Hand-over note after the customer visit.

The customer sells by catalogue to university labs, survey teams and small workshops that build their own drones. They want a folding hexacopter frame: the bare six-rotor airframe, to which the user adds motors, electronics and battery. They expect to sell 300 a year.

**Flight**
- 1100 mm between opposite rotor axes, with propellers up to 20 inch.
- Each rotor pulls up to 33 N. A motor with its propeller weighs 0.4 kg and takes M3 screws on a circle of 20 to 35 mm.
- The finished craft weighs about 10 kg. The frame should stay under 3 kg.

**What it carries**
- 5 kg of battery and payload under the body. Packs are up to 80 mm wide and 120 mm high, tied down with 20 to 30 mm webbing.
- 280 mm clear above the ground below that, for a camera.
- An autopilot on a 45 mm square of M3 screws, 30 mm tall, and a flat place of 90 x 120 mm above it for receiver and antenna.
- Power wiring up to 30 mm tall, protected, and reachable without taking the arms off.

**Stowing**
- One person folds and opens it in the field, without tools or loose parts. It must lock by itself, and thrust must not be able to unlock it.
- With motors upright and payload in place, propellers off, it must stow within an 850 mm circle.
- For the car, the frame without motors must stand in a 650 mm cube, still on its landing gear.

**Use**
- Outdoors, in dust and wet grass. Level landings load it with up to twice the craft's weight.

The maker is a small machining shop. It has no oven or autoclave and no money for large moulds or dies, and two people assemble by hand.

It is a middle-priced product. Cost matters, but not at the expense of flying weight.

The designer's answer:

**What the loads come to**

A rotor sits 550 mm from the centre. With a fold 191.5 mm out, at the body's edge, 33 N acts 360 mm beyond it: 33 × 0.360 = 11.9 N m. A level landing at twice the weight of 10 kg puts 98 N on each side of the landing gear. Battery and payload weigh 49 N, or 98 N at 2 g.

Six arms at 60° put neighbouring rotors 550 mm apart. Propellers of 20 inch (508 mm) keep 42 mm between their tips.

**Why each arm folds twice**

Plug-in arms stow smallest but are loose parts. A single level hinge at the body lets the arm turn 120° at most before it runs into the next hinge. The arm's end, 394.5 mm from the fold, then still reaches 683 mm across, too wide for the car. A single downward hinge suits the car but tips the motors on their sides.

So each arm gets both. A root hinge drops it 90°, and a mid hinge 118 mm further out swings its outer half level through 118°. Folded level, the latch buttons reach farthest, about 367 mm from the centre, or 734 mm across.

**A box for a body**

A single 4 mm plate would take an arm's moment in bending, at about 136 MPa between an ear's screw holes, and would flex. Two 2 mm plates 35 mm apart take it as a push and a pull in their own planes. At the screws the moment is 33 × 0.392 = 12.9 N m, and 12.9 / 0.037 = 350 N, which is 5 MPa between the ear's screw holes.

Milled cheeks space the plates at each corner, and six vented walls close the sides. A hatch in the top plate opens the body and carries the autopilot. A deck 38 mm above it takes the antenna.

The plates are quasi-isotropic carbon-epoxy and the tubes roll-wrapped carbon-epoxy, because weight decides. Both are bought cured, since the shop has no oven.

**The root lock stays out of the thrust**

A sliding bar 14 mm behind the pivot could also hold the arm down, but would take 11.9 / 0.014 = 850 N at full thrust. Instead, thrust presses a collar on the arm's socket against the cheeks' noses. Contact reaches at most 10.5 mm above the pivot, so the force is at least 1.1 kN. The 5 mm steel pivot carries it in double shear, at about 46 MPa where its end is tapped.

The 4 mm lock bar only stops the arm from dropping. It lies over a heel that slopes 5° to its slots, so resetting the bar's stop nut takes up wear. The nut also keeps the spring from driving the bar deeper while the arm bends. Two knobs draw it back 6.5 mm, and raising the arm cams it aside until it snaps home.

**The mid hinge latches itself**

Thrust puts 33 × 0.238 = 7.9 N m across this joint. The pivot stands upright, 20.5 mm to one side of the tube's axis. On the other side two hooks enter the outer half, and a cross pin drops behind them.

If the latch side took the whole moment, hook and stop screw, 19.75 mm apart, would each see about 400 N. The hook's 4.1 x 6.7 mm stem then reaches about 93 MPa before the effect of its fillets, against 276 MPa for 6061-T6. The 3 mm pin, spanning its slots, could reach about 650 MPa, so it is a hardened dowel, which yields above about 1,200 MPa. The hooks' faces are square to the load, so thrust can't push the pin out.

Folded, the joint's friction holds the outer half and its motor only up to about 25° of tilt. Beyond that it could swing against whoever carries the craft, so each inner tube carries a captive hook-and-loop strap for the neighbouring arm's outer half. The two tubes' axes are about 107 mm apart there. Looped through its eyelet round its own tube, then taken across and round the other, 300 mm of strap has about 70 mm left to close on itself, with a half twist so that its hooks meet its loops. In flight it is wound round its own tube, more than 30 mm short of the propellers' reach.

**Tubes and motor mounts**

All arm tubes are 25 mm outside. The outer ones have 1 mm walls and see 7,850 / 435 = 18 MPa. The inner ones have 2 mm walls, which makes them 1.8 times as stiff for about 11 g an arm. Blind rivets stop the arm tubes turning in their clamps, and a dowel aligns the motor mount. Two plates and two split clamps hold each motor, with diagonal slots for bolt circles of 19 to 36 mm.

**Standing over the payload**

Legs on the arms would have to fold with them, so two T-shaped legs stand under the body, splayed 18°. The room for battery and camera puts the body's underside at 467 mm.

A landing puts 98 × 0.147 = 14.4 N m into the leg's top. The tube runs through the bottom plate to a plug under the top plate, so both plates share this moment as about 390 N each. The tube sees 33 MPa.

A landing on one skid end is worse. 85 N there gives 85 × 0.221 = 19 N m, and the splay turns 19 × sin 18° = 5.9 N m of it into twist on the skid tee's slit sleeve. A 1.25 mm wall would see an estimated 255 MPa, close to yield, and a bent tee can tip the craft over with its propellers turning. So the sleeve's wall is 2.2 mm, and the foot has 3 mm round the skid, for about 20 g a pair. In twist the stress falls with the square of the wall: 255 × (1.25 / 2.2)² = 82 MPa. Even all 196 N of a level landing on that one end would give about 190 MPa, against 276 MPa.

The battery tray hangs 140 mm below the body on eight 5 mm posts. A sideways pull of 49 N gives about 39 MPa at their tapped ends, if both ends are held square.

**Making 300 sets**

A set needs two to twelve of each metal joint, too few to pay for dies, so hinge halves, cheeks, clamps and leg fittings are milled from 6061 and anodised. Posts, pins, knobs and root sockets start on the lathe.

Plates are routed, so the walls' tabs have relief at their inner corners. Tubes are sawn, and the arm tubes drilled. Only the small rubber skid caps need a mould. Standard screws, nuts, rivets, dowels, washers, straps and body standoffs are bought.

**Wiring, assembly and service**

Motor leads run inside the tubes, through both hinges and into the body. They need slack at the mid hinge.

Leg sockets, standoffs and tray posts go on the bottom plate first. Then come the six finished arms, the walls, and the top plate with its leg plugs. Hatch and deck follow, then legs and tray. To reach the wiring, the user takes off the deck, unscrews four posts with a 3 mm key and lifts the hatch.

**Check against the brief**

- Wheelbase 1100 mm and 20 inch propellers: met, with 42 mm between tips.
- Motor screws: met, 19 to 36 mm. The tube runs under the motor, so the upper motor plate must come off to fit them.
- Thrust of 33 N: the calculated static stresses have margin, but fatigue at the hooks' fillets is still to be worked out, and the mid latch is to be tested.
- Frame under 3 kg: met on an estimate of 2.7 kg, to be weighed.
- Battery and payload: 91 mm between the post feet and 138 mm of height, met. The 38 mm strap slots take the webbing. The 5 kg load is to be tested in landings.
- Camera room: met, 323 mm.
- Autopilot, wiring and deck: met for room, with 38 mm, 35 mm and 103 x 136 mm clear of the deck's screw heads.
- Stowed level: met, 734 mm.
- Stowed for the car: met, about 560 x 456 x 548 mm. Fitted motors add their height.
- One person, no tools, no loose parts, self-locking: met in the layout. Release forces are to be tested.
- Level landing: to be tested.
- Dust and wet grass: to be tested. The hinges are unsealed and their locks need grease. The body's vents and openings let water and dust reach the wiring, so covers must be added or sealed electronics agreed with the buyer. The blackened steel screws, standoffs and wave washers can rust and must become stainless or plated ones.
- Cost: not costed. Prices, and the shop's hours for making and assembling 300 sets, each with 54 milled parts among others, are to be worked out before release.

Weak spots, with what is still open:
- A landing on one skid end is still the worst, and is to be tested before release. The leg's clamps hold its twist by friction, and a tee that turns or bends can tip the craft over with its propellers turning. Their grip must be worked out against 5.9 N m, and 13.4 N m at 196 N; if it falls short, each clamp needs an M3 screw right through its tube.
- The two arms above the legs meet them at about 83° and hang fully down only with their outer halves folded.
- Until it is strapped, a folded outer half with its motor is held by friction only, up to about 25° of tilt. The straps are to be tested before release with the craft on its side. A strap left loose in flight can reach a propeller, so each must first be wound back round its tube and fastened down. That hangs on the user's memory, and stays a hazard until a detent in the mid hinge replaces the straps.
- Each lock needs setting by hand at assembly.
- The pressed latch plunger reaches about 5 mm into the cable way. It can chafe the motor leads, so it needs a shorter tip or a guard.

design.py (build123d, millimetres) builds the pieces and their assembly, and ends with product, the parts list, where each made piece names the folder of its shop programs. Its other words: bodies: what moves as one, the first standing still; joins: how the copies of a body hold; joints: a tree, each at 0 in the pose drawn; stops: copies that meet at the end of a range; springs: their two ends; order: each copy with the way it comes from, and how far; show: about six seconds of the product at work; carries: the load of its use; yearly: how many are made in a year; spec: the ratings, loads, sizes and flows of such a product; tools: tool points with their payload. Part 1 of 2:

FILE: design.py
"""Folding carbon hexacopter frame, 1100 mm wheelbase: a bare airframe with two hand-worked, self-locking hinges in each arm."""

from math import cos, radians, sin, tan

from build123d import *


# ---------------------------------------------------------------- the whole frame
WHEELBASE = 1100
ARMS = 6
DIHEDRAL = 3
SHEET = 2  # carbon plate
TUBE_D, TUBE_WALL = 25, 1  # roll-wrapped carbon tube 25 x 23, outer arms and legs
INNER_TUBE_WALL = 2  # 25 x 21 where the whole 12 N m of an arm is carried
SKID_D = 16  # roll-wrapped carbon tube 16 x 14
SOCKET_BORE = TUBE_D + 0.1  # takes a 25 mm tube; the slit closes it by up to 0.3
SLIT = 1
LEAD_IN = 0.4
PRESS, RUN = 0.02, 0.04  # interference, and the play of a running fit
M3, M3_CORE, M3_CLEAR = 3, 2.5, 3.2
M25, M25_CORE, M25_CLEAR = 2.5, 2.05, 2.7
TAP_DEPTH, DRILL_DEPTH = 7, 8  # blind M3 holes
RIVET_D, RIVET_HOLE, RIVET_IN = 3, 3.1, 8  # a blind rivet from below, this far from the tube's end, clocks and keeps each arm tube
RIVET_HEAD, RIVET_TAIL = (6, 0.9), (4.4, 2.4)  # ISO 15977, as set

# ---------------------------------------------------------------- body
BODY_APOTHEM, BODY_GAP = 150, 35
EAR_END, EAR_W, EAR_R = 178, 42, 5
EAR_NOTCH_R = 15.5  # keeps the bottom plate clear of a folded arm
CHEEK_SCREW_R = (143.5, 172.5)
WALL_APOTHEM, WALL_L = 146, 110
TAB_AT, TAB_W, TAB_PLAY = 47, 10, 0.25
TAB_RELIEF = 1.6  # lets the routed shoulder seat
VENT_W, VENT_L, VENT_PITCH, VENTS = 3, 28, 10, 4
WINDOW_W, WINDOW_L, WINDOW_AT = 18, 24, ((80, 45), (75, -42))
SIDE_SLOT_X, SIDE_SLOT_L, STRAP_SLOT_W = (64, 74, 84), 43, 4.5
NOSE_SLOT_Y, NOSE_SLOT_L, NOSE_SLOT_W = (-100, -108, -116, -124), 83, 2.6
OVAL_L, OVAL_W, OVAL_AT = 40, 17, (37, 108)
MAST_R, MAST_ANGLES, MAST_HOLE, MAST_SLOT = 130, (90, 210, 330), 9, (8.5, 15)
ARROW_L, ARROW_SHAFT, ARROW_HEAD = 14, 4, 7
TOP_ARROW_Y, DECK_ARROW_Y = -140, -68
BOARD_SQUARES = (30.5, 45)  # M3 patterns of autopilots and distribution boards
LEAD_HOLE = (36, 20, 68)  # battery leads pass the bottom plate: length, width, place
DECK_W, DECK_L, DECK_WAIST_W, DECK_WAIST_L, DECK_R = 118, 174, 103, 161, 8
HATCH_GAP = 1.6
HATCH_OVAL_Y, HATCH_SLOT_X, HATCH_SLOT_L = 62, (34, 42), 64
DECK_POST_AT, DECK_POST_D, DECK_POST_L = (40, 71), 5, 38
POST_KEY, POST_PILOT, POST_TAP = (3, 2.5), (3.1, 3), 11  # a 3 mm key drives each deck post, under the deck
STANDOFF_AF, STANDOFF_THREAD, STANDOFF_STUD = 5.5, 10, 8
TRAY_W, TRAY_L, TRAY_CORNER = 114, 196, 9
TRAY_POST_X, TRAY_POST_Y, TRAY_POST_D, TRAY_POST_L = 49, (70, 81), 5, 136
FOOT_D, FOOT_L = 7, 10
FOOT_BORE, FOOT_FLOOR = 5.1, 4  # the post stands in its foot
TRAY_SLOT_X, TRAY_SLOT_Y, TRAY_SLOT_L, TRAY_SLOT_W = (42, 50), 36, 38, 4  # for 20 to 30 mm webbing
TRAY_MID_SLOT_L, TRAY_NOTCH = 33, 1
TRAY_HOLE_D, TRAY_HOLE_PITCH = 4, (45, 33)
TRAY_END_HOLE_D, TRAY_END_HOLE_X, TRAY_END_HOLE_Y = 2.6, (26, 40), 86

# ---------------------------------------------------------------- root hinge, measured from its pivot
PIVOT_R, PIVOT_H, PIVOT_D = 191.5, 14, 5
ROOT_FOLD = 90
CHEEK_T, CHEEK_GAP, CHEEK_EDGE = 5, 20, 0.4
CHEEK_BACK, CHEEK_FOOT, CHEEK_SCOOP = -53.5, -13.5, -15
NOSE_R, NOSE_TOP = 6.5, 15.3
CHEEK_TAP, CHEEK_DRILL = 8, 9
SAFETY_R, SAFETY_D = 8.5, 3  # an R-clip of the user's through these holes secures the arm, open or folded
LOCK_X, LOCK_Z, LOCK_D, LOCK_TRAVEL = -14, 6.3, 4, 6.5
LOCK_SLOT, LOCK_SLOT_PLAY = (-26.5, -7), 0.2
SPRING_BAR_X, SPRING_BAR_D, JOURNAL_D = -33, 8, 4
WEDGE = 5  # the heel's slope under the lock bar, whose stop nut is set to take up tolerance and wear
SPRING_SEAT_D, SPRING_SEAT_X = 5.6, -1.5
NUT_SEAT_X, NUT_SEAT_W = -3.4, 8
GUIDE_D, GUIDE_COLLAR, GUIDE_SPIGOT_D = 3.6, (5.4, 1), 2.5
GUIDE_TAIL_L, GUIDE_THREAD_L = 14, 7  # M2.5
LOCK_SPRING = {"wire": 0.5, "outer": 5.2, "active_coils": 12, "free_length": 27}
KNOB_D, KNOB_L, KNOB_BORE, KNOB_WEB, KNOB_SPIGOT = 9.4, 10, 6, 2, 2
KNOB_FOOT_D, KNOB_NECK_D, KNOB_NECK = 8.4, 6.6, (1.2, 3.2)
KNOB_PLAY = 0.2
PIVOT_HEAD = (6.5, 0.8)
COLLAR_D, COLLAR_X = 29.5, (6, 8)
SOCKET_D, SOCKET_FLOOR, SOCKET_END = 28, 10, 43
ROOT_WASHER_T = 1
HEEL_W = CHEEK_GAP - 2 * ROOT_WASHER_T - 0.1
HEEL_TIP, HEEL_UNDER, FORK_W, CABLE_WAY_H = -17.5, 10.5, 11, 21
HEEL_WEDGE_END = -6
SIGHT_X, SIGHT_W, SIGHT_ANGLE = (12, 26), 4, 45
SOCKET_RIVET_X = 21.5
ROOT_LUG_X, ROOT_LUG_W, ROOT_LUG_DROP, ROOT_LUG_BEVEL, ROOT_LUG_R = 26, 9, 19.3, 4, 2
ROOT_PINCH_X, ROOT_PINCH_Z = (32.5, 39.5), -17
SAW_D = 32  # the slit runs out in the shape of its saw
ROOT_SAW_AT = (32, -26.5)

# ---------------------------------------------------------------- mid hinge, measured from its joint face
MID_AT, MID_FOLD = 122, 118
FLANGE_T, FLANGE_H, FLANGE_END, FLANGE_R, FLANGE_BACK_R = 7.5, 29, 28, 1, 5
JOINT_GAP = 0.2  # the seam between the flanges
MID_PIVOT, FORK_R = (-FLANGE_T / 2, -20.5), 2.5
MID_HEAD, MID_HEAD_SEAT, MID_KEY = (5.5, 3), (5.8, 3.2), (2.5, 1.7)
MID_PIVOT_D, MID_SHANK_L, MID_SCREW_L = 4, 24, 32  # a plain shank in reamed holes, then M3
RELIEF_D, RELIEF_W, KEY_PILOT_L = 2.3, 1.3, 2.2
TONGUE_H, TONGUE_R, WASHER_T, FORK_FLOOR = 14, 2, 0.5, -14.5
FORK_H = TONGUE_H + 2 * WASHER_T
THRUST_D, THRUST_BORE, THRUST_SEAT, THRUST_PRESS = 7.4, 4.1, (5.5, 1.5), 0.08
WAVE_WASHER, WAVE_SEAT = (4.3, 9), (9.2, 0.3)  # DIN 137 M4, squeezed to 0.8
RING_D, RING_END, WAIST_D, BAND_D, BAND_X, SLEEVE_END = 28.6, 12, 27.6, 28.4, 29.5, 40.5
SLEEVE_FLOOR, INNER_WAY_D, OUTER_WAY = 8, 22, (20, 23, 8)
MID_LUG_W, MID_LUG_END, LUG_REACH, PINCH_AT = 10, 39, 20.8, 17.3
BAND_SLIT_Y, SLEEVE_RIVET_X = -6, 26
LATCH_X, LATCH_Y, LATCH_TRAVEL, LATCH_PIN_D, LATCH_PIN_L = 4, 17.5, 4.5, 3, 30
LATCH_SLOT_W = LATCH_PIN_D + 0.1
LATCH_SLOT = (LATCH_Y - LATCH_TRAVEL - LATCH_PIN_D / 2, LATCH_Y + LATCH_PIN_D / 2)
HOOK_Z, HOOK_BARB, HOOK_L = (4.2, 10.9), 16, 10
HOOK_REACH = 44.5  # the hook's back is an arc about the pivot, and all but fills its window
HOOK_THROAT, HOOK_ROOT_R, HOOK_THROAT_R, HOOK_LAND, HOOK_RAMP = 19.2, 2.2, 1.6, 0.5, 20  # the ramp in degrees: it jams only above a friction of 0.59
LATCH_POCKET_Y, LATCH_POCKET_H, LATCH_POCKET_DEPTH = (11.4, 24.4), 23, 5.6
HOOK_WINDOW_Y = 14
RIB_H, RIB_X, RIB_R, RIB_BEVEL, RIB_BEVEL_Y = 7.2, 10.3, 3, 0.7, 17
CORNER_HOLE_D, CORNER_HOLE_AT = 2.4, (25.7, 12.2)
CORNER_HOLE_DEPTH, STOP_SCREW_L = 5, 5  # blind in the inner flange; tapped for the stop screws in the outer one
PLUNGER_D, PLUNGER_BORE, PLUNGER_TIP, PLUNGER_HEAD_Y, PLUNGER_HEAD = 5, 5.2, 9.6, 40, (9.5, 2.2)
PLUNGER_FLAT, PLUNGER_SINK_D = (6, 0.5), 3.6  # the flat lies on the anvil while the pin is pressed in
LATCH_SPRING = {"wire": 0.7, "outer": 7.5, "active_coils": 4.5, "free_length": 15}

# ---------------------------------------------------------------- stow strap, measured from the root pivot
STRAP_AT, STRAP_W, STRAP_L = 62, 20, 300  # holds the neighbouring arm's outer half when folded
STRAP_D, STRAP_BORE = 37.5, 24.8  # drawn wound round its tube, as in flight; the bore is drawn unstretched

# ---------------------------------------------------------------- motor mount, measured from the motor's axis
CLAMP_AT, CLAMP_T, CLAMP_W, CLAMP_H, CLAMP_R, CLAMP_GAP, CLAMP_SCREW_Y = 28, 6, 38, 35, 2, 0.5, 16
MOTOR_PLATE_L, MOTOR_PLATE_W, MOTOR_WAIST, MOTOR_NOTCH = 69, 47, 39, 26.5
MOTOR_HOLE, MOTOR_SLOT = 9, (9.5, 18)  # M3 on bolt circles of 19 to 36
LEAD_OVAL = (7, 23, -29)
DOWEL_D, DOWEL_L = 3, 8  # clocks the mount on its tube

# ---------------------------------------------------------------- legs
LEG_X, LEG_SPLAY, LEG_L = 106.5, 18, 477
LEG_SQUARE, LEG_HOLE_D, LEG_TOP = 30, 28, 28.5  # the tube runs on through the bottom plate, so both plates take its moment
LEG_FLANGE, LEG_FLANGE_R, LEG_FLANGE_Z = (40, 37), 4, -14.5
LEG_MOUTH, LEG_SLEEVE_D, LEG_LUG_W, LEG_LUG_L, LEG_SLIT = -33, 29.5, 10, 11, 1.5  # the pinch screw takes 0.4 N m, and the slit stays open
PLUG_SCREW_AT = (94, 12.5)
PLUG_D, PLUG_L, PLUG_CORE, PLUG_BAR, PLUG_BAR_R = 22.7, 20, (19, 17), (12, 33), 3
TEE_D, TEE_FOOT_W, TEE_SHOULDER, TEE_FLOOR, TEE_TOP, TEE_SCREW_Z = 29.5, 22, 14, 15.5, 35, 10.6  # walls for a landing on one skid end
TEE_LUG_W, TEE_LUG_L, TEE_LUG_R = 8, 7, 1
TEE_SLOT_W, TEE_SLOT_TOP = 3, 27.5  # the slot frees the skid's clamp, and ends under the band that holds the leg
SKID_L = 442
FOAM_D, FOAM_L, FOAM_BORE, FOAM_GROOVES, FOAM_GROOVE, FOAM_R = 27, 110, 14.5, 5, (3, 2), 2  # the bore is drawn unstretched
CAP_D, CAP_L, CAP_PLUG_D, CAP_PLUG_L, CAP_WALL = 16.4, 7, 14.7, 10, 2.5

# ---------------------------------------------------------------- sizes that follow
Z_UNDER = FOAM_D / 2 + LEG_L * cos(radians(LEG_SPLAY))
Z_FLOOR = Z_UNDER + SHEET
Z_ROOF = Z_FLOOR + BODY_GAP
Z_TOP = Z_ROOF + SHEET
Z_DECK = Z_TOP + DECK_POST_L
Z_TRAY = Z_UNDER - TRAY_POST_L - FOOT_FLOOR - SHEET
CHEEK_Y = (CHEEK_GAP + CHEEK_T) / 2
CHEEK_OUT = CHEEK_GAP / 2 + CHEEK_T
LOCK_BAR_L = 2 * (CHEEK_OUT + KNOB_PLAY + KNOB_SPIGOT)
LOCK_SPRING_X = SPRING_BAR_X + SPRING_SEAT_X
LOCK_SPRING_L = LOCK_X - LOCK_D / 2 - GUIDE_COLLAR[1] - LOCK_SPRING_X
LATCH_SPRING_L = PLUNGER_HEAD_Y - FLANGE_END
MOTOR_FACE = CLAMP_H / 2 + SHEET
MOTOR_AT = round((WHEELBASE / 2 - PIVOT_R + MOTOR_FACE * sin(radians(DIHEDRAL))) / cos(radians(DIHEDRAL)))
INNER_TUBE_L = MID_AT - SLEEVE_FLOOR - SOCKET_FLOOR
OUTER_TUBE_L = MOTOR_AT + CLAMP_AT + CLAMP_T / 2 - MID_AT - SLEEVE_FLOOR
INNER_TUBE_HOLES = (RIVET_IN, INNER_TUBE_L - RIVET_IN)
OUTER_TUBE_HOLES = (RIVET_IN, MOTOR_AT - CLAMP_AT - MID_AT - SLEEVE_FLOOR)
ROOT_RIVET_X, MID_RIVET_X = SOCKET_FLOOR + RIVET_IN, SLEEVE_FLOOR + RIVET_IN
GRIPS = {"Root rivet": (SOCKET_D - TUBE_D) / 2 + INNER_TUBE_WALL, "Inner rivet": (WAIST_D - TUBE_D) / 2 + INNER_TUBE_WALL,
         "Outer rivet": (WAIST_D - TUBE_D) / 2 + TUBE_WALL}
LEG_TUBE_L = LEG_L + LEG_TOP - TEE_FLOOR
MID_PINCH_X = (BAND_X + MID_LUG_END) / 2

SIDES = (-1, 1)
UP = (Align.CENTER, Align.CENTER, Align.MIN)
DOWN = (Align.CENTER, Align.CENTER, Align.MAX)


def four(x, y):
    return [(i * x, j * y) for i in SIDES for j in SIDES]


def turned(x, y, angle):
    a = radians(angle)
    return x * cos(a) - y * sin(a), x * sin(a) + y * cos(a)


CHEEK_HOLES = [turned(r, s * CHEEK_Y, 360 / ARMS * k) for k in range(ARMS) for r in CHEEK_SCREW_R for s in SIDES]
LEG_HOLES = [p for s in SIDES for p in four(LEG_X + s * LEG_SQUARE / 2, LEG_SQUARE / 2)]
PLUG_HOLES = four(*PLUG_SCREW_AT)
# The top plate's underside, midway between the two screws, as the leg plug sees it
PLUG_ROOF = Pos(0, 0, -LEG_TOP) * Rot(0, LEG_SPLAY, 0) * Pos(PLUG_SCREW_AT[0] - LEG_X, 0, SHEET + BODY_GAP)
CORNER_HOLES = [(CORNER_HOLE_AT[0], s * CORNER_HOLE_AT[1]) for s in SIDES]
DECK_HOLES = four(*DECK_POST_AT)
TRAY_POST_HOLES = [p for y in TRAY_POST_Y for p in four(TRAY_POST_X, y)]
MOTOR_SCREW_HOLES = four(CLAMP_AT, CLAMP_SCREW_Y)


# ================================================================ sketches and features that several pieces share
def rounded(*corners):
    """A polygon of corners (x, y) or (x, y, radius)."""
    with BuildSketch() as outline:
        with BuildLine():
            Polyline(*[c[:2] for c in corners], close=True)
        make_face()
        for x, y, radius in (c for c in corners if any(c[2:])):
            fillet(outline.vertices().sort_by_distance((x, y, 0))[0], radius)
    return outline.sketch


def along_x(x):
    """A section plane of an arm piece: its own x and y are the piece's y and z."""
    return Plane.YZ.offset(x)


def body_outline():
    """The hexagon with its six ears and the slots for the walls' tabs."""
    with BuildSketch() as outline:
        RegularPolygon(BODY_APOTHEM, ARMS, major_radius=False)
        with PolarLocations(EAR_END - EAR_W / 2, ARMS):
            RectangleRounded(EAR_W, EAR_W, EAR_R)
        with PolarLocations(WALL_APOTHEM, ARMS, start_angle=30), Locations((0, -TAB_AT), (0, TAB_AT)):
            SlotCenterToCenter(TAB_W + TAB_PLAY, SHEET + TAB_PLAY, rotation=90, mode=Mode.SUBTRACT)
    return outline.sketch


def waisted(grow=0):
    """The outline of the deck, of the hatch and of the hatch's opening."""
    x, y = DECK_W / 2 + grow, DECK_L / 2 + grow
    waist_x, waist_y = DECK_WAIST_W / 2 + grow, DECK_WAIST_L / 2 + grow
    with BuildSketch() as outline:
        with BuildLine():
            for s in SIDES:
                ThreePointArc((s * x, -y), (s * waist_x, 0), (s * x, y))
                ThreePointArc((-x, s * y), (0, s * waist_y), (x, s * y))
        make_face()
        fillet(outline.vertices(), DECK_R + grow)
    return outline.sketch


def cross_slots(near, far):
    """Four diagonal M3 slots between two radii."""
    with BuildSketch() as slots:
        with PolarLocations((near + far) / 2, 4, start_angle=45):
            SlotCenterToCenter(far - near, M3_CLEAR)
    return slots.sketch


def arrow():
    """The cut-out that points to the nose."""
    a, s, h, r = ARROW_L / 2, ARROW_SHAFT / 2, ARROW_HEAD / 2 + 1, 0.8
    return rounded((0, -a - 1, r), (h + 1, -a + h, r), (s, -a + h), (s, a, r), (-s, a, r), (-s, -a + h), (-h - 1, -a + h, r))


def lugged(d, lug_w, reach, rotation, root_r=1.5):
    """A round sleeve with its pinch lug."""
    with BuildSketch() as section:
        Circle(d / 2)
        Rectangle(reach, lug_w, rotation=rotation, align=(Align.MIN, Align.CENTER))
        fillet([section.vertices().sort_by_distance(turned(d / 2, s * lug_w / 2, rotation))[0] for s in SIDES], root_r)
    return section.sketch


def bore(depth, d=SOCKET_BORE):
    """A tube's seat with its lead-in, from a mouth at z = 0 downward."""
    with BuildPart() as seat:
        Cylinder(d / 2, depth, align=DOWN)
        Cone(d / 2, d / 2 + LEAD_IN, LEAD_IN, align=DOWN)
    return seat.part


def tapped(d=M3, core=M3_CORE, thread=TAP_DEPTH, depth=DRILL_DEPTH):
    """A blind tapped hole, from z = 0 downward."""
    with BuildPart() as hole:
        Cylinder(d / 2, thread, align=DOWN)
        Cylinder(core / 2, depth, align=DOWN)
    return hole.part


def pinch_hole(width):
    """An M2.5 hole across a slit lug at z = 0: clear above the slit, tapped below it."""
    with BuildPart() as hole:
        Cylinder(M25_CLEAR / 2, width / 2 + 0.1, align=UP)
        Cylinder(M25 / 2, width / 2 + 0.1, align=DOWN)
    return hole.part


def revolved(*points):
    """A turned shape about z, from its (radius, z) corners."""
    with BuildPart() as shape:
        with BuildSketch(Plane.XZ):
            add(rounded(*points))
        revolve(axis=Axis.Z)
    return shape.part


def tube(d, length, wall=TUBE_WALL):
    with BuildPart() as piece:
        with BuildSketch():
            Circle(d / 2)
            Circle(d / 2 - wall, mode=Mode.SUBTRACT)
        extrude(amount=length)
    return piece.part


# ================================================================ carbon plates
def make_top_plate():
    with BuildPart() as plate:
        with BuildSketch():
            add(body_outline())
            add(waisted(HATCH_GAP / 2), mode=Mode.SUBTRACT)
            with Locations(*[(s * x, y) for x, y in WINDOW_AT for s in SIDES]):
                RectangleRounded(WINDOW_W, WINDOW_L, 0.8, mode=Mode.SUBTRACT)
            with Locations(*[(s * x, 0) for x in SIDE_SLOT_X for s in SIDES]):
                SlotOverall(SIDE_SLOT_L, STRAP_SLOT_W, rotation=90, mode=Mode.SUBTRACT)
            with Locations(*[(0, y) for y in NOSE_SLOT_Y]):
                SlotOverall(NOSE_SLOT_L, NOSE_SLOT_W, mode=Mode.SUBTRACT)
            with Locations(*[(s * OVAL_AT[0], OVAL_AT[1]) for s in SIDES]):
                Ellipse(OVAL_L / 2, OVAL_W / 2, mode=Mode.SUBTRACT)
            mast_foot = cross_slots(*MAST_SLOT)
            with Locations(*[Rot(0, 0, a) * Pos(MAST_R, 0) for a in MAST_ANGLES]):
                Circle(MAST_HOLE / 2, mode=Mode.SUBTRACT)
                add(mast_foot, mode=Mode.SUBTRACT)
            pointer = arrow()
            with Locations((0, TOP_ARROW_Y)):
                add(pointer, mode=Mode.SUBTRACT)
        extrude(amount=SHEET)
        with Locations(*CHEEK_HOLES, *PLUG_HOLES):
            Hole(M3_CLEAR / 2)
    return plate.part


def make_bottom_plate():
    with BuildPart() as plate:
        with BuildSketch():
            add(body_outline())
            with PolarLocations(PIVOT_R, ARMS):
                Circle(EAR_NOTCH_R, mode=Mode.SUBTRACT)
            with PolarLocations(LEG_X - SHEET / 2 * tan(radians(LEG_SPLAY)), 2):
                Circle(LEG_HOLE_D / 2, mode=Mode.SUBTRACT)
            with Locations(*four(*OVAL_AT)):  # cable openings
                Ellipse(OVAL_L / 2, OVAL_W / 2, mode=Mode.SUBTRACT)
            with Locations(*[(0, s * LEAD_HOLE[2]) for s in SIDES]):
                SlotOverall(*LEAD_HOLE[:2], mode=Mode.SUBTRACT)
            with Locations(*[(s * SIDE_SLOT_X[0], 0) for s in SIDES]):  # a strap for the distribution board
                SlotOverall(SIDE_SLOT_L, STRAP_SLOT_W, rotation=90, mode=Mode.SUBTRACT)
        extrude(amount=SHEET)
        boards = [p for square in BOARD_SQUARES for p in four(square / 2, square / 2)]
        with Locations(*CHEEK_HOLES, *LEG_HOLES, *DECK_HOLES, *TRAY_POST_HOLES, *boards):
            Hole(M3_CLEAR / 2)
    return plate.part


def make_hatch():
    with BuildPart() as plate:
        with BuildSketch():
            add(waisted(-HATCH_GAP / 2))
            with Locations(*[(0, s * HATCH_OVAL_Y) for s in SIDES]):
                Ellipse(OVAL_L / 2, OVAL_W / 2, mode=Mode.SUBTRACT)
            with Locations(*[(s * x, 0) for x in HATCH_SLOT_X for s in SIDES]):
                SlotOverall(HATCH_SLOT_L, STRAP_SLOT_W, rotation=90, mode=Mode.SUBTRACT)
        extrude(amount=SHEET)
        with Locations(*DECK_HOLES, *four(BOARD_SQUARES[1] / 2, BOARD_SQUARES[1] / 2)):
            Hole(M3_CLEAR / 2)
    return plate.part


def make_deck():
    with BuildPart() as plate:
        with BuildSketch():
            add(waisted())
            pointer = arrow()
            with Locations((0, DECK_ARROW_Y)):
                add(pointer, mode=Mode.SUBTRACT)
        extrude(amount=SHEET)
        with Locations(*DECK_HOLES):
            Hole(M3_CLEAR / 2)
    return plate.part


def make_side_wall():
    with BuildPart() as wall:
        with BuildSketch():
            Rectangle(WALL_L, BODY_GAP)
            with GridLocations(2 * TAB_AT, 0, 2, 1):
                Rectangle(TAB_W, BODY_GAP + 2 * SHEET)
            with Locations(*[p for s in SIDES for p in four(TAB_AT + s * (TAB_W + TAB_RELIEF) / 2, BODY_GAP / 2)]):
                Circle(TAB_RELIEF / 2, mode=Mode.SUBTRACT)
            with GridLocations(VENT_PITCH, 0, VENTS, 1):
                SlotOverall(VENT_L, VENT_W, rotation=90, mode=Mode.SUBTRACT)
        extrude(amount=SHEET)
    return wall.part


def make_battery_tray():
    with BuildPart() as tray:
        with BuildSketch() as outline:
            Rectangle(TRAY_W, TRAY_L)
            chamfer(outline.vertices(), TRAY_CORNER)
            fillet(outline.vertices(), 3)
            with Locations(*four(TRAY_W / 2 + TRAY_SLOT_W / 2 - TRAY_NOTCH, TRAY_SLOT_Y), *[p for x in TRAY_SLOT_X for p in four(x, TRAY_SLOT_Y)]):
                SlotOverall(TRAY_SLOT_L, TRAY_SLOT_W, rotation=90, mode=Mode.SUBTRACT)
            with GridLocations(0, 2 * TRAY_SLOT_Y, 1, 2):
                SlotOverall(TRAY_MID_SLOT_L, TRAY_SLOT_W, rotation=90, mode=Mode.SUBTRACT)
        extrude(amount=SHEET)
        with Locations(*TRAY_POST_HOLES):
            Hole(M3_CLEAR / 2)
        with GridLocations(*TRAY_HOLE_PITCH, 2, 3):
            Hole(TRAY_HOLE_D / 2)
        with Locations(*[p for x in TRAY_END_HOLE_X for p in four(x, TRAY_END_HOLE_Y)]):
            Hole(TRAY_END_HOLE_D / 2)
    return tray.part


def make_motor_plate():
    x, y = MOTOR_PLATE_L / 2, MOTOR_PLATE_W / 2
    half = [(-x, y, 9), (-15, y, 30), (0, MOTOR_WAIST / 2, 28), (15, y, 30), (x, y, 7.5), (x, 9.5, 8)]
    with BuildPart() as plate:
        with BuildSketch():
            add(rounded(*half, (MOTOR_NOTCH, 0, 9), *[(u, -v, r) for u, v, r in reversed(half)]))
            add(cross_slots(*MOTOR_SLOT), mode=Mode.SUBTRACT)
            Circle(MOTOR_HOLE / 2, mode=Mode.SUBTRACT)
            with Locations((LEAD_OVAL[2], 0)):
                Ellipse(LEAD_OVAL[0] / 2, LEAD_OVAL[1] / 2, mode=Mode.SUBTRACT)
        extrude(amount=SHEET)
        with Locations(*MOTOR_SCREW_HOLES):
            Hole(M3_CLEAR / 2)
    return plate.part


# ================================================================ carbon tubes
def arm_tube(length, wall, holes):
    """Its holes lie in one line along the underside, +x."""
    with BuildPart() as piece:
        add(tube(TUBE_D, length, wall))
        with Locations(*[Pos(0, 0, z) * Rot(0, 90, 0) for z in holes]):
            Cylinder(RIVET_HOLE / 2, TUBE_D, align=UP, mode=Mode.SUBTRACT)
    return piece.part


def make_inner_tube():
    return arm_tube(INNER_TUBE_L, INNER_TUBE_WALL, INNER_TUBE_HOLES)


def make_outer_tube():
    return arm_tube(OUTER_TUBE_L, TUBE_WALL, OUTER_TUBE_HOLES)


def make_leg_tube():
    return tube(TUBE_D, LEG_TUBE_L)


def make_skid_tube():
    return tube(SKID_D, SKID_L)


# ================================================================ posts
def make_deck_post():
    """Screws onto a standoff's stud, and so holds the hatch."""
    lower, upper = tapped(), tapped(thread=POST_TAP, depth=POST_TAP + 1)
    with BuildPart() as post:
        Cylinder(DECK_POST_D / 2, DECK_POST_L, align=UP)
        with Locations(Rot(180, 0, 0)):
            add(lower, mode=Mode.SUBTRACT)
        with Locations((0, 0, DECK_POST_L)):
            add(upper, mode=Mode.SUBTRACT)
            Hole(POST_PILOT[0] / 2, POST_PILOT[1])
        with BuildSketch(Plane.XY.offset(DECK_POST_L)):
            RegularPolygon(POST_KEY[0] / 2, 6, major_radius=False)
        extrude(amount=-POST_KEY[1], mode=Mode.SUBTRACT)
    return post.part


def make_post_foot():
    with BuildPart() as foot:
        Cylinder(FOOT_D / 2, FOOT_L, align=UP)
        chamfer(foot.edges().filter_by(GeomType.CIRCLE), 0.3)
        with Locations((0, 0, FOOT_L)):
            CounterBoreHole(M3_CLEAR / 2, FOOT_BORE / 2, FOOT_L - FOOT_FLOOR)
    return foot.part


def make_tray_post():
    hole = tapped()
    with BuildPart() as piece:
        Cylinder(TRAY_POST_D / 2, TRAY_POST_L, align=UP)
        chamfer(piece.edges().filter_by(GeomType.CIRCLE), 0.3)
        with Locations(Pos(0, 0, TRAY_POST_L), Rot(180, 0, 0)):
            add(hole, mode=Mode.SUBTRACT)
    return piece.part


# ================================================================ root hinge
def cheek_outline():
    """Seen from the side. The socket's collar stops on the nose when the arm is open, and on the chin under it when the arm is folded."""
    top = BODY_GAP - PIVOT_H

    def nose(z):
        return COLLAR_X[0] / cos(radians(DIHEDRAL)) - z * tan(radians(DIHEDRAL))

    chin = turned(COLLAR_X[0], -COLLAR_X[0], DIHEDRAL)
    return rounded((CHEEK_BACK, -PIVOT_H), (CHEEK_FOOT, -PIVOT_H), (CHEEK_FOOT, -nose(CHEEK_FOOT), 2.2), (*chin, NOSE_R),
                   (nose(NOSE_TOP), NOSE_TOP, 2.5), (-2.5, NOSE_TOP, 4), (-5.5, NOSE_TOP - 1.1, 6), (CHEEK_SCOOP, NOSE_TOP - 1.1, 6), (CHEEK_SCOOP, top),
                   (CHEEK_BACK, top), (CHEEK_BACK, 9), (-43, 9, 2.2), (-43, -7, 2.2), (CHEEK_BACK, -7))


def cheek_windows():
    with BuildSketch() as windows:
        add(rounded((-40, -9.5, 2), (-22, -9.5, 2), (-22, -3.2, 2), (-13, -3.2, 2), (-13, 2.2, 2), (-40, 2.2, 2)))
        add(rounded((-43, 13.3, 2), (-22, 13.3, 3), (-22, 18.6, 2), (-43, 18.6, 2)))
        with Locations((sum(LOCK_SLOT) / 2, LOCK_Z + (RUN - LOCK_SLOT_PLAY) / 2)):  # the seated bar lies against the slot's top
            SlotCenterToCenter(LOCK_SLOT[1] - LOCK_SLOT[0], LOCK_D + LOCK_SLOT_PLAY)
    return windows.sketch


def make_root_cheek():
    """Lies flat: x runs outward from the pivot, y is up in the frame."""
    hole = tapped(thread=CHEEK_TAP, depth=CHEEK_DRILL)
    with BuildPart() as cheek:
        with BuildSketch():
            add(cheek_outline())
            add(cheek_windows(), mode=Mode.SUBTRACT)
            Circle(PIVOT_D / 2, mode=Mode.SUBTRACT)
            with Locations((SPRING_BAR_X, LOCK_Z)):
                Circle(JOURNAL_D / 2, mode=Mode.SUBTRACT)
        extrude(amount=CHEEK_T / 2, both=True)
        chamfer(cheek.edges().group_by(Axis.Z)[0] + cheek.edges().group_by(Axis.Z)[-1], CHEEK_EDGE)
        with Locations((-SAFETY_R, 0), (0, SAFETY_R)):
            Hole(SAFETY_D / 2)
        for r in CHEEK_SCREW_R:
            with Locations(Pos(r - PIVOT_R, BODY_GAP - PIVOT_H) * Rot(-90, 0, 0), Pos(r - PIVOT_R, -PIVOT_H) * Rot(90, 0, 0)):
                add(hole, mode=Mode.SUBTRACT)
    return cheek.part


def heel_outline():
    """The lock bar seats on the sloping top; the curved underside cams it back as the arm rises."""
    (bar_x, bar_z), slope = turned(LOCK_X, LOCK_Z, -DIHEDRAL), radians(WEDGE - DIHEDRAL)

    def top(x):
        return bar_z - LOCK_D / 2 / cos(slope) + (x - bar_x) * tan(slope)

    return rounded((COLLAR_X[0], top(HEEL_WEDGE_END)), (HEEL_WEDGE_END, top(HEEL_WEDGE_END)), (HEEL_TIP, top(HEEL_TIP), 1), (HEEL_TIP + 2, -6, 14),
                   (-6, -HEEL_UNDER, 10), (COLLAR_X[0], -HEEL_UNDER))


def make_root_socket():
    """x runs along the arm from the pivot."""
    seat, pinch = bore(SOCKET_END - SOCKET_FLOOR), pinch_hole(ROOT_LUG_W)
    blend = (COLLAR_D - SOCKET_D) / 2
    with BuildPart() as socket:
        with BuildSketch():
            Polygon((COLLAR_X[0], 0), (SOCKET_END, 0), (SOCKET_END, SOCKET_D / 2), (COLLAR_X[1] + blend, SOCKET_D / 2), (COLLAR_X[1], COLLAR_D / 2),
                    (COLLAR_X[0], COLLAR_D / 2), align=None)
        revolve(axis=Axis.X)
        with BuildSketch(along_x(ROOT_LUG_X)):
            add(lugged(SOCKET_D, ROOT_LUG_W, ROOT_LUG_DROP, -90, ROOT_LUG_R))
        extrude(amount=SOCKET_END - ROOT_LUG_X)
        chamfer(socket.edges().filter_by(Axis.Y).group_by(Axis.Z)[0].sort_by(Axis.X)[0], ROOT_LUG_BEVEL)
        with BuildSketch(Plane.XZ):
            add(heel_outline())
            Circle(PIVOT_D / 2, mode=Mode.SUBTRACT)
            with Locations(turned(-SAFETY_R, 0, -DIHEDRAL)):
                Circle(SAFETY_D / 2, mode=Mode.SUBTRACT)
        extrude(amount=HEEL_W / 2, both=True)
        with Locations(Plane.XZ.offset(HEEL_W / 2)):
            Cone(PIVOT_D / 2, PIVOT_D / 2 + LEAD_IN, LEAD_IN, align=DOWN, mode=Mode.SUBTRACT)
        with BuildSketch(along_x(COLLAR_X[0])):
            Rectangle(FORK_W, COLLAR_D)
        extrude(amount=HEEL_TIP - COLLAR_X[0], mode=Mode.SUBTRACT)
        with BuildSketch(along_x(COLLAR_X[0])):
            SlotOverall(CABLE_WAY_H, FORK_W, rotation=90)
        extrude(amount=SOCKET_FLOOR - COLLAR_X[0], mode=Mode.SUBTRACT)
        with Locations(along_x(SOCKET_END)):
            add(seat, mode=Mode.SUBTRACT)
        for s in SIDES:
            with BuildSketch(Plane.XY.rotated((s * SIGHT_ANGLE, 0, 0))), Locations((sum(SIGHT_X) / 2, 0)):
                SlotCenterToCenter(SIGHT_X[1] - SIGHT_X[0], SIGHT_W)
            extrude(amount=COLLAR_D, mode=Mode.SUBTRACT)
        with Locations(Pos(SOCKET_RIVET_X, 0, 0) * Rot(90, 0, 0)):
            Hole(RIVET_D / 2)
        with Locations((ROOT_RIVET_X, 0, 0)):
            Cylinder(RIVET_HOLE / 2, SOCKET_D, align=DOWN, mode=Mode.SUBTRACT)
        with BuildSketch(Plane.XZ), Locations((ROOT_SAW_AT[0] + SAW_D / 2, ROOT_SAW_AT[1])):
            SlotCenterToCenter(SAW_D, SAW_D)
        extrude(amount=SLIT / 2, both=True, mode=Mode.SUBTRACT)
        with Locations(*[Pos(x, 0, ROOT_PINCH_Z) * Rot(90, 0, 0) for x in ROOT_PINCH_X]):
            add(pinch, mode=Mode.SUBTRACT)
    return socket.part


def root_pivot_profile():
    """From the tapped end down to the head, which bears at z = 0."""
    r, (head_d, head_t), end = (PIVOT_D - RUN) / 2, PIVOT_HEAD, 2 * CHEEK_OUT
    return [(0, end), (r - 0.3, end), (r, end - 0.3), (r, 0), (head_d / 2, 0), (head_d / 2, 0.2 - head_t), (head_d / 2 - 0.2, -head_t), (0, -head_t)]


def make_root_pivot():
    hole = tapped()
    with BuildPart() as pin:
        add(revolved(*root_pivot_profile()))
        with Locations((0, 0, 2 * CHEEK_OUT)):
            add(hole, mode=Mode.SUBTRACT)
    return pin.part


def make_lock_bar():
    hole = tapped(M25, M25_CORE)
    with BuildPart() as bar:
        Cylinder(LOCK_D / 2, LOCK_BAR_L)
        chamfer(bar.edges().filter_by(GeomType.CIRCLE), 0.2)
        with Locations(Pos(0, 0, LOCK_BAR_L / 2), Pos(0, 0, -LOCK_BAR_L / 2) * Rot(180, 0, 0)):
            add(hole, mode=Mode.SUBTRACT)
        with Locations(Rot(0, 90, 0)):
            Hole(GUIDE_SPIGOT_D / 2)
    return bar.part


def knob_profile():
    """From the rim down to the face that runs on the cheek."""
    r, foot, neck, (low, high) = KNOB_D / 2, KNOB_FOOT_D / 2, KNOB_NECK_D / 2, KNOB_NECK
    return [(0, KNOB_L), (r - 0.4, KNOB_L), (r, KNOB_L - 0.4), (r, high), (neck, high), (neck, low), (foot, low), (foot, 0), (0, 0)]


def make_knob():
    with BuildPart() as knob:
        add(revolved(*knob_profile()))
        with Locations((0, 0, KNOB_L)):
            CounterBoreHole(M25_CLEAR / 2, KNOB_BORE / 2, KNOB_L - KNOB_WEB - KNOB_SPIGOT)
        Cylinder((LOCK_D + 0.1) / 2, KNOB_SPIGOT, align=UP, mode=Mode.SUBTRACT)
    return knob.part


def spring_bar_profile():
    """One half, from the journal's end to the middle."""
    r = (JOURNAL_D + PRESS) / 2
    return [(0, CHEEK_OUT), (r - LEAD_IN, CHEEK_OUT), (r, CHEEK_OUT - LEAD_IN), (r, CHEEK_GAP / 2), (SPRING_BAR_D / 2, CHEEK_GAP / 2), (SPRING_BAR_D / 2, 0), (0, 0)]


def make_spring_bar():
    with BuildPart() as bar:
        add(revolved(*spring_bar_profile()))
        mirror(about=Plane.XY)
        with Locations(along_x(SPRING_BAR_D / 2)):
            CounterBoreHole(M25_CLEAR / 2, SPRING_SEAT_D / 2, SPRING_BAR_D / 2 - SPRING_SEAT_X)
        with Locations(along_x(NUT_SEAT_X)):
            Box(SPRING_BAR_D, NUT_SEAT_W, SPRING_BAR_D, align=DOWN, mode=Mode.SUBTRACT)
    return bar.part


def guide_pin_profile():
    """From the tail down to the spigot. The collar bears on the lock bar at z = 0; the shoulder and a nut on the tail end the bar's stroke."""
    (collar_d, collar_t), tail, spigot = GUIDE_COLLAR, M25 / 2, (GUIDE_SPIGOT_D + PRESS) / 2
    shoulder = collar_t + LOCK_SPRING_L - LOCK_TRAVEL
    end, tip = shoulder + GUIDE_TAIL_L, 0.4 - LOCK_D
    return [(0, end), (tail - 0.3, end), (tail, end - 0.3), (tail, shoulder), (GUIDE_D / 2, shoulder), (GUIDE_D / 2, collar_t), (collar_d / 2, collar_t),
            (collar_d / 2, 0), (spigot, 0), (spigot, tip + 0.3), (spigot - 0.3, tip), (0, tip)]


def make_guide_pin():
    return revolved(*guide_pin_profile())


def make_lock_spring():
    return tube(LOCK_SPRING["outer"], LOCK_SPRING_L, LOCK_SPRING["wire"])


# ================================================================ mid hinge
def hinge_sleeve(way):
    """The sleeve of a hinge half, from the back of its flange; way is 1 outward, -1 inward."""
    pinch = pinch_hole(MID_LUG_W)
    with BuildPart() as sleeve:
        for d, start, end in (RING_D, FLANGE_T, RING_END), (WAIST_D, RING_END, BAND_X), (BAND_D, BAND_X, SLEEVE_END):
            with BuildSketch(along_x(way * start)):
                Circle(d / 2)
            extrude(amount=way * (end - start))
        with BuildSketch(along_x(way * BAND_X)):
            add(lugged(BAND_D, MID_LUG_W, LUG_REACH, 180))
        extrude(amount=way * (MID_LUG_END - BAND_X))
        with Locations((way * (BAND_X - SLIT / 2), BAND_SLIT_Y, 0)):  # frees the band to close
            Box(SLIT, BAND_D, BAND_D, align=(Align.CENTER, Align.MAX, Align.CENTER), mode=Mode.SUBTRACT)
        with Locations((way * (BAND_X + SLEEVE_END) / 2, -PINCH_AT, 0)):
            Box(SLEEVE_END - BAND_X, 12, SLIT, mode=Mode.SUBTRACT)
        with Locations((way * MID_PINCH_X, -PINCH_AT, 0)):
            add(pinch, mode=Mode.SUBTRACT)
        with Locations((way * SLEEVE_RIVET_X, 0, 0)):
            Cylinder(RIVET_D / 2, BAND_D, align=UP, mode=Mode.SUBTRACT)
        with Locations((way * MID_RIVET_X, 0, 0)):
            Cylinder(RIVET_HOLE / 2, BAND_D, align=DOWN, mode=Mode.SUBTRACT)
    return sleeve.part

def hook_outline():
    """Seen from above: the stem, the barb, and the ramp that pushes the latch pin aside. The barb's face is square to the load, which can't drive the pin out."""
    face = LATCH_X + LATCH_PIN_D / 2
    ramp = face + HOOK_LAND
    with BuildSketch() as outline:
        add(rounded((-1, FLANGE_END), (-1, HOOK_BARB), (0, HOOK_BARB), (0, HOOK_THROAT, HOOK_ROOT_R), (face, HOOK_THROAT, HOOK_THROAT_R), (face, HOOK_BARB),
                    (ramp, HOOK_BARB), (HOOK_L, HOOK_BARB + (HOOK_L - ramp) * tan(radians(HOOK_RAMP))), (HOOK_L, FLANGE_END)))
        with Locations(MID_PIVOT):
            Circle(HOOK_REACH, mode=Mode.INTERSECT)
    return outline.sketch


def make_inner_hinge_half():
    """The joint face is x = 0, and the sleeve points inward."""
    seat, h, fork_end = bore(SLEEVE_END - SLEEVE_FLOOR), FLANGE_H / 2, MID_PIVOT[1] - FLANGE_T / 2
    with BuildPart() as half:
        with BuildSketch(along_x(0)):
            add(rounded((fork_end, -h), (FLANGE_END, -h, FLANGE_R), (FLANGE_END, h, FLANGE_R), (fork_end, h)))
        extrude(amount=-FLANGE_T)
        fillet(half.edges().filter_by(Axis.Z).group_by(Axis.Y)[0], FORK_R)
        with BuildSketch(along_x(0)), Locations((FORK_FLOOR, 0)):
            RectangleRounded(20, FORK_H, 1.5, align=(Align.MAX, Align.CENTER))
        extrude(amount=-FLANGE_T, mode=Mode.SUBTRACT)
        with BuildSketch(along_x(0)), Locations((FORK_FLOOR + LEAD_IN, 0)):
            RectangleRounded(20, FORK_H + 2 * LEAD_IN, 1.5 + LEAD_IN, align=(Align.MAX, Align.CENTER))
        extrude(amount=-LEAD_IN, taper=45, mode=Mode.SUBTRACT)
        add(hinge_sleeve(-1))
        for s in SIDES:
            with BuildSketch(Plane.XY.offset(s * HOOK_Z[0])):
                add(hook_outline())
            extrude(amount=s * (HOOK_Z[1] - HOOK_Z[0]))
        with Locations(Pos(-SLEEVE_END, 0, 0) * Rot(0, -90, 0)):
            add(seat, mode=Mode.SUBTRACT)
        with Locations(along_x(0)):
            Hole(INNER_WAY_D / 2)
        with Locations(along_x(-FLANGE_T)), Locations(*CORNER_HOLES):
            Cylinder(CORNER_HOLE_D / 2, CORNER_HOLE_DEPTH, align=UP, mode=Mode.SUBTRACT)
        with Locations((*MID_PIVOT, h)):
            CounterBoreHole(MID_PIVOT_D / 2, MID_HEAD_SEAT[0] / 2, MID_HEAD_SEAT[1])
    return half.part


def tongue_outline():
    (x, y), r, root = MID_PIVOT, FLANGE_T / 2, -FLANGE_H / 2
    with BuildSketch() as outline:
        add(rounded((x, y - r), (2, y - r, 3), (FLANGE_T, y + 2, 3), (FLANGE_T, root), (JOINT_GAP, root), (JOINT_GAP, y + r, 1.6), (x, y + r)))
        with Locations(MID_PIVOT):
            Circle(r)
    return outline.sketch


def make_outer_hinge_half():
    """The inner half's joint face is x = 0, and the sleeve points outward."""
    seat, h = bore(SLEEVE_END - SLEEVE_FLOOR), FLANGE_H / 2
    near, far = LATCH_POCKET_Y
    with BuildPart() as half:
        with BuildSketch(along_x(JOINT_GAP)):
            side = [(-h - TONGUE_R - 0.2, TONGUE_H / 2, 0), (-h, TONGUE_H / 2, TONGUE_R), (-h, h, FLANGE_BACK_R), (FLANGE_END, h, FLANGE_R)]
            add(rounded(*[(y, -z, r) for y, z, r in side], *reversed(side)))
        extrude(amount=FLANGE_T - JOINT_GAP)
        with BuildSketch():
            add(tongue_outline())
        extrude(amount=TONGUE_H / 2, both=True)
        with BuildSketch(along_x(FLANGE_T)):
            add(lugged(RING_D, RIB_H, FLANGE_END, 0, RIB_R))
        extrude(amount=RIB_X - FLANGE_T)
        for s in SIDES:
            with BuildSketch(Plane.XY.offset(s * RIB_H / 2)), Locations((RIB_X + 0.5, FLANGE_END)):
                SlotCenterToCenter(2 * (FLANGE_END - RIB_BEVEL_Y), 2 * RIB_BEVEL + 1, rotation=90)
            extrude(amount=-s * RIB_BEVEL, taper=45, mode=Mode.SUBTRACT)
        add(hinge_sleeve(1))
        with Locations(along_x(SLEEVE_END)):
            add(seat, mode=Mode.SUBTRACT)
        with BuildSketch(along_x(0)):
            RectangleRounded(*OUTER_WAY)
        extrude(amount=SLEEVE_FLOOR, mode=Mode.SUBTRACT)
        with BuildSketch(along_x(0)), Locations(((near + far) / 2, 0)):
            RectangleRounded(far - near, LATCH_POCKET_H, 1.6)
        extrude(amount=LATCH_POCKET_DEPTH, mode=Mode.SUBTRACT)
        with BuildSketch(along_x(0)), Locations(*[((HOOK_WINDOW_Y + far) / 2, s * (RIB_H + LATCH_POCKET_H) / 4) for s in SIDES]):
            RectangleRounded(far - HOOK_WINDOW_Y, (LATCH_POCKET_H - RIB_H) / 2, 1.6)
        extrude(amount=RIB_X, mode=Mode.SUBTRACT)
        with BuildSketch(), Locations((LATCH_X, sum(LATCH_SLOT) / 2)):
            SlotOverall(LATCH_SLOT[1] - LATCH_SLOT[0], LATCH_SLOT_W, rotation=90)
        extrude(amount=h, both=True, mode=Mode.SUBTRACT)
        with Locations(Pos(LATCH_X, 0, 0) * Rot(-90, 0, 0)):
            Cylinder(PLUNGER_BORE / 2, FLANGE_END, align=UP, mode=Mode.SUBTRACT)
        with Locations(along_x(FLANGE_T)), Locations(*CORNER_HOLES):
            Hole(M25 / 2, FLANGE_T)
        with Locations((*MID_PIVOT, TONGUE_H / 2)):
            CounterBoreHole(MID_PIVOT_D / 2, WAVE_SEAT[0] / 2, WAVE_SEAT[1])
        with Locations((*MID_PIVOT, -TONGUE_H / 2)):
            Cylinder(THRUST_SEAT[0] / 2, THRUST_SEAT[1], align=UP, mode=Mode.SUBTRACT)
    return half.part


def mid_pivot_screw_profile():
    """From the tip up to the head, which bears at z = 0."""
    r, (head_d, head_t), thread = (MID_PIVOT_D - RUN) / 2, MID_HEAD, -MID_SHANK_L - RELIEF_W
    return [(0, -MID_SCREW_L), (M3 / 2 - LEAD_IN, -MID_SCREW_L), (M3 / 2, LEAD_IN - MID_SCREW_L), (M3 / 2, thread), (RELIEF_D / 2, thread),
            (RELIEF_D / 2, -MID_SHANK_L), (r - LEAD_IN, -MID_SHANK_L), (r, LEAD_IN - MID_SHANK_L), (r, 0), (head_d / 2, 0), (head_d / 2, head_t - 0.3),
            (head_d / 2 - 0.3, head_t), (0, head_t)]


def make_mid_pivot_screw():
    """A shoulder screw with the head of an M3 cap screw."""
    key, depth = MID_KEY
    with BuildPart() as screw:
        add(revolved(*mid_pivot_screw_profile()))
        with Locations((0, 0, MID_HEAD[1])):
            Hole(key / 2, KEY_PILOT_L)
        with BuildSketch(Plane.XY.offset(MID_HEAD[1])):
            RegularPolygon(key / 2, 6, major_radius=False)
        extrude(amount=-depth, mode=Mode.SUBTRACT)
    return screw.part


def thrust_washer_profile():
    """From the spigot's end down to the face that runs on the lower ear; the flange bears on the tongue at z = 0."""
    r, end = (THRUST_SEAT[0] + THRUST_PRESS) / 2, THRUST_SEAT[1] - 0.1
    return [(THRUST_BORE / 2, end), (r - 0.3, end), (r, end - 0.3), (r, 0), (THRUST_D / 2, 0), (THRUST_D / 2, -WASHER_T), (THRUST_BORE / 2, -WASHER_T)]


def make_mid_thrust_washer():  # its spigot keeps it in the tongue
    return revolved(*thrust_washer_profile())


def plunger_profile():
    """From the tip down to the button; z = 0 is the spring's seat under the head."""
    r, (head_d, head_t), tip = PLUNGER_D / 2, PLUNGER_HEAD, PLUNGER_HEAD_Y - PLUNGER_TIP
    return [(0, tip), (r - 0.3, tip), (r, tip - 0.3), (r, 0), (head_d / 2, 0), (head_d / 2, 0.5 - head_t), (head_d / 2 - 0.5, -head_t), (0, -head_t)]


def make_plunger():
    with BuildPart() as plunger:
        add(revolved(*plunger_profile()))
        with Locations(Pos(0, PLUNGER_D / 2, PLUNGER_HEAD_Y - LATCH_Y) * Rot(-90, 0, 0)):
            CounterSinkHole((LATCH_PIN_D - PRESS) / 2, PLUNGER_SINK_D / 2, counter_sink_angle=90)
        with Locations(Pos(0, PLUNGER_FLAT[1] - PLUNGER_D / 2, PLUNGER_HEAD_Y - LATCH_Y) * Rot(90, 0, 0)):
            Box(PLUNGER_D, PLUNGER_FLAT[0], PLUNGER_D, align=UP, mode=Mode.SUBTRACT)
    return plunger.part


def make_latch_spring():
    return tube(LATCH_SPRING["outer"], LATCH_SPRING_L, LATCH_SPRING["wire"])


# ================================================================ motor mount
def clamp_half(hole_d):
    """z runs along the tube, y from the split to the motor plate."""
    with BuildPart() as clamp:
        with Locations((0, CLAMP_GAP / 2, 0)):
            Box(CLAMP_W, (CLAMP_H - CLAMP_GAP) / 2, CLAMP_T, align=(Align.CENTER, Align.MIN, Align.CENTER))
        fillet(clamp.edges().filter_by(Axis.Y), CLAMP_R)
        Hole(TUBE_D / 2)
        with Locations(*[Pos(s * CLAMP_SCREW_Y, 0, 0) * Rot(90, 0, 0) for s in SIDES]):
            Hole(hole_d / 2)
    return clamp.part


def make_upper_clamp():
    return clamp_half(M3_CLEAR)


def make_lower_clamp():  # tapped through for a screw from each plate
    with BuildPart() as clamp:
        add(clamp_half(M3))
        with Locations(Rot(90, 0, 0)):
            Hole((DOWEL_D - PRESS) / 2)
    return clamp.part


# ================================================================ legs
def make_leg_socket():
    """z runs up the leg; the slanted top lies under the bottom plate."""
    seat, hole, pinch = bore(-2 * LEG_MOUTH), tapped(), pinch_hole(LEG_LUG_W)
    under_plate = Plane.XY.rotated((0, LEG_SPLAY, 0))
    with BuildPart() as socket:
        with BuildSketch(Plane.XY.offset(LEG_FLANGE_Z)):
            RectangleRounded(*LEG_FLANGE, LEG_FLANGE_R)
        extrude(amount=LEG_FLANGE[0])
        split(bisect_by=under_plate, keep=Keep.BOTTOM)
        with BuildSketch(Plane.XY.offset(LEG_MOUTH)):
            Circle(LEG_SLEEVE_D / 2)
        extrude(amount=LEG_FLANGE_Z - LEG_MOUTH)
        with BuildSketch(Plane.XY.offset(LEG_MOUTH)):
            add(lugged(LEG_SLEEVE_D, LEG_LUG_W, LUG_REACH, 0))
        extrude(amount=LEG_LUG_L)
        with Locations(Pos(0, 0, LEG_MOUTH) * Rot(180, 0, 0)):
            add(seat, mode=Mode.SUBTRACT)
        with Locations(under_plate), GridLocations(LEG_SQUARE, LEG_SQUARE, 2, 2):
            add(hole, mode=Mode.SUBTRACT)
        with Locations((0, 0, LEG_MOUTH + LEG_LUG_L)):  # frees the band to close
            Box(LUG_REACH, 2 * LUG_REACH, SLIT, align=(Align.MIN, Align.CENTER, Align.MIN), mode=Mode.SUBTRACT)
        with Locations((0, 0, LEG_MOUTH)):
            Box(LUG_REACH, LEG_SLIT, LEG_LUG_L, align=(Align.MIN, Align.CENTER, Align.MIN), mode=Mode.SUBTRACT)
        with Locations(Pos(PINCH_AT, 0, LEG_MOUTH + LEG_LUG_L / 2) * Rot(90, 0, 0)):
            add(pinch, mode=Mode.SUBTRACT)
    return socket.part


def make_leg_plug():
    """z runs up the leg from the tube's end, which bears on the bar; the bar's slanted top lies under the top plate."""
    hole = tapped()
    with BuildPart() as plug:
        with BuildSketch():
            RectangleRounded(*PLUG_BAR, PLUG_BAR_R)
        extrude(amount=PLUG_L)
        split(bisect_by=Plane(PLUG_ROOF), keep=Keep.BOTTOM)
        Cylinder(PLUG_D / 2, PLUG_L, align=DOWN)
        chamfer(plug.edges().group_by(Axis.Z)[0], 2 * LEAD_IN)
        with Locations((0, 0, -PLUG_L)):
            Cylinder(PLUG_CORE[0] / 2, PLUG_CORE[1], align=UP, mode=Mode.SUBTRACT)
        with Locations(*[PLUG_ROOF * Pos(0, s * PLUG_SCREW_AT[1]) for s in SIDES]):
            add(hole, mode=Mode.SUBTRACT)
    return plug.part


def make_skid_tee():
    """z runs up the leg from the skid's axis, y along the skid; -x is inboard."""
    seat, pinch, r = bore(TEE_TOP - TEE_FLOOR), pinch_hole(TEE_LUG_W), TEE_FOOT_W / 2
    with BuildPart() as tee:
        with BuildSketch(Plane.XZ):
            Circle(r)
            Rectangle(TEE_FOOT_W, TEE_SHOULDER, align=(Align.CENTER, Align.MIN))
        extrude(amount=TEE_D, both=True)
        Cylinder(TEE_D / 2, 2 * TEE_TOP, mode=Mode.INTERSECT)
        with Locations((0, 0, TEE_SHOULDER)):
            Cylinder(TEE_D / 2, TEE_TOP - TEE_SHOULDER, align=UP)
        with BuildSketch(Plane.XY.offset(TEE_TOP)):
            add(lugged(TEE_D, TEE_LUG_W, LUG_REACH, 90, TEE_LUG_R))
        extrude(amount=-TEE_LUG_L)
        with Locations((0, 0, TEE_TOP)):
            add(seat, mode=Mode.SUBTRACT)
        with Locations(Rot(90, 0, 0)):
            Hole((SKID_D + 0.03) / 2)
        with BuildSketch(Plane.XZ), Locations((0, TEE_SLOT_TOP / 2)):
            SlotOverall(TEE_SLOT_TOP, TEE_SLOT_W, rotation=90)
        extrude(amount=TEE_D, both=True, mode=Mode.SUBTRACT)
        Box(SLIT, TEE_D, TEE_TOP, align=(Align.CENTER, Align.MIN, Align.MIN), mode=Mode.SUBTRACT)
        with Locations(Pos(0, PINCH_AT, TEE_TOP - TEE_LUG_L / 2) * Rot(0, -90, 0)):
            add(pinch, mode=Mode.SUBTRACT)
        with Locations(Pos(0, 0, TEE_SCREW_Z) * Rot(0, -90, 0)):
            Cylinder(M3_CLEAR / 2, r, align=UP, mode=Mode.SUBTRACT)
            Cylinder(M3 / 2, r, align=DOWN, mode=Mode.SUBTRACT)
    return tee.part


FOAM_GROOVE_Z = [FOAM_L * (n + 1) / (FOAM_GROOVES + 1) for n in range(FOAM_GROOVES)]


def make_skid_sleeve():
    width, depth = FOAM_GROOVE
    with BuildPart() as sleeve:
        with BuildSketch(Plane.XZ):
            add(rounded((FOAM_BORE / 2, 0), (FOAM_D / 2, 0, FOAM_R), (FOAM_D / 2, FOAM_L, FOAM_R), (FOAM_BORE / 2, FOAM_L)))
            with Locations(*[(FOAM_D / 2, z) for z in FOAM_GROOVE_Z]):
                SlotOverall(2 * depth, width, mode=Mode.SUBTRACT)
        revolve(axis=Axis.Z)
    return sleeve.part


def make_skid_cap():
    """The head stands on the tube's end at z = 0; the cored plug is squeezed into the tube."""
    r, plug, core = CAP_D / 2, CAP_PLUG_D / 2, CAP_PLUG_D / 2 - CAP_WALL
    return revolved((0, CAP_L), (r - 0.15, CAP_L, 1.2), (r, 0), (plug, 0), (plug - 0.1, 1 - CAP_PLUG_L), (plug - 0.8, -CAP_PLUG_L), (core + 0.2, -CAP_PLUG_L),
                    (core, CAP_L - CAP_WALL, 1), (0, CAP_L - CAP_WALL))


# ================================================================ standard parts
def socket_screw(d, length, head, key, socket_depth):
    with BuildPart() as screw:
        add(revolved((0, -length), (d / 2 - 0.35, -length), (d / 2, 0.35 - length), (d / 2, 0), *head))
        with BuildSketch(Plane.XY.offset(head[-1][1])):
            RegularPolygon(key / 2, 6, major_radius=False)
        extrude(amount=-socket_depth, mode=Mode.SUBTRACT)
    return screw.part


def make_cap_screw(d, length):  # ISO 4762
    r, key = {M25: (2.25, 2), M3: (2.75, 2.5)}[d]
    return socket_screw(d, length, [(r, 0), (r, 0.9 * d), (0.9 * r, d), (0, d)], key, 0.55 * d)


def make_button_screw(length):  # ISO 7380 M3
    return socket_screw(M3, length, [(2.85, 0), (2.85, 0.25), (2.3, 1.15, 1.5), (1.25, 1.65), (0, 1.65)], 2, 1)


def make_pan_screw(length):  # ISO 7045 M3
    with BuildPart() as screw:
        add(revolved((0, -length), (1.15, -length), (1.5, 0.35 - length), (1.5, 0), (2.8, 0), (2.8, 2.4, 1.3), (0, 2.4)))
        with Locations(Pos(0, 0, 2.4), Pos(0, 0, 2.4) * Rot(0, 0, 90)):
            Box(2.8, 0.7, 1.4, align=DOWN, mode=Mode.SUBTRACT)
    return screw.part


def make_set_screw(length):  # ISO 4026 M2.5
    return socket_screw(M25, length, [(0, 0)], 1.3, 2)


def make_lock_nut(d):  # ISO 10511
    r, hexagon, height = {M25: (2.5, 2, 2.75), M3: (2.75, 2.4, 4)}[d]
    with BuildPart() as nut:
        with BuildSketch():
            RegularPolygon(r, 6, major_radius=False)
        extrude(amount=hexagon)
        with Locations((0, 0, hexagon)):
            Cone(0.95 * r, 0.8 * r, height - hexagon, align=UP)
        Hole(d / 2)
    return nut.part


def make_body_standoff():  # steel hexagon, tapped M3 below, with an M3 stud through the hatch
    hole = tapped(thread=STANDOFF_THREAD, depth=STANDOFF_THREAD + 2)
    with BuildPart() as standoff:
        with BuildSketch():
            RegularPolygon(STANDOFF_AF / 2, 6, major_radius=False)
        extrude(amount=BODY_GAP)
        with Locations((0, 0, BODY_GAP)):
            Cylinder(M3 / 2, STANDOFF_STUD, align=UP)
        with Locations(Rot(180, 0, 0)):
            add(hole, mode=Mode.SUBTRACT)
    return standoff.part


def make_washer(inside, outside, thickness):
    return tube(outside, thickness, (outside - inside) / 2)
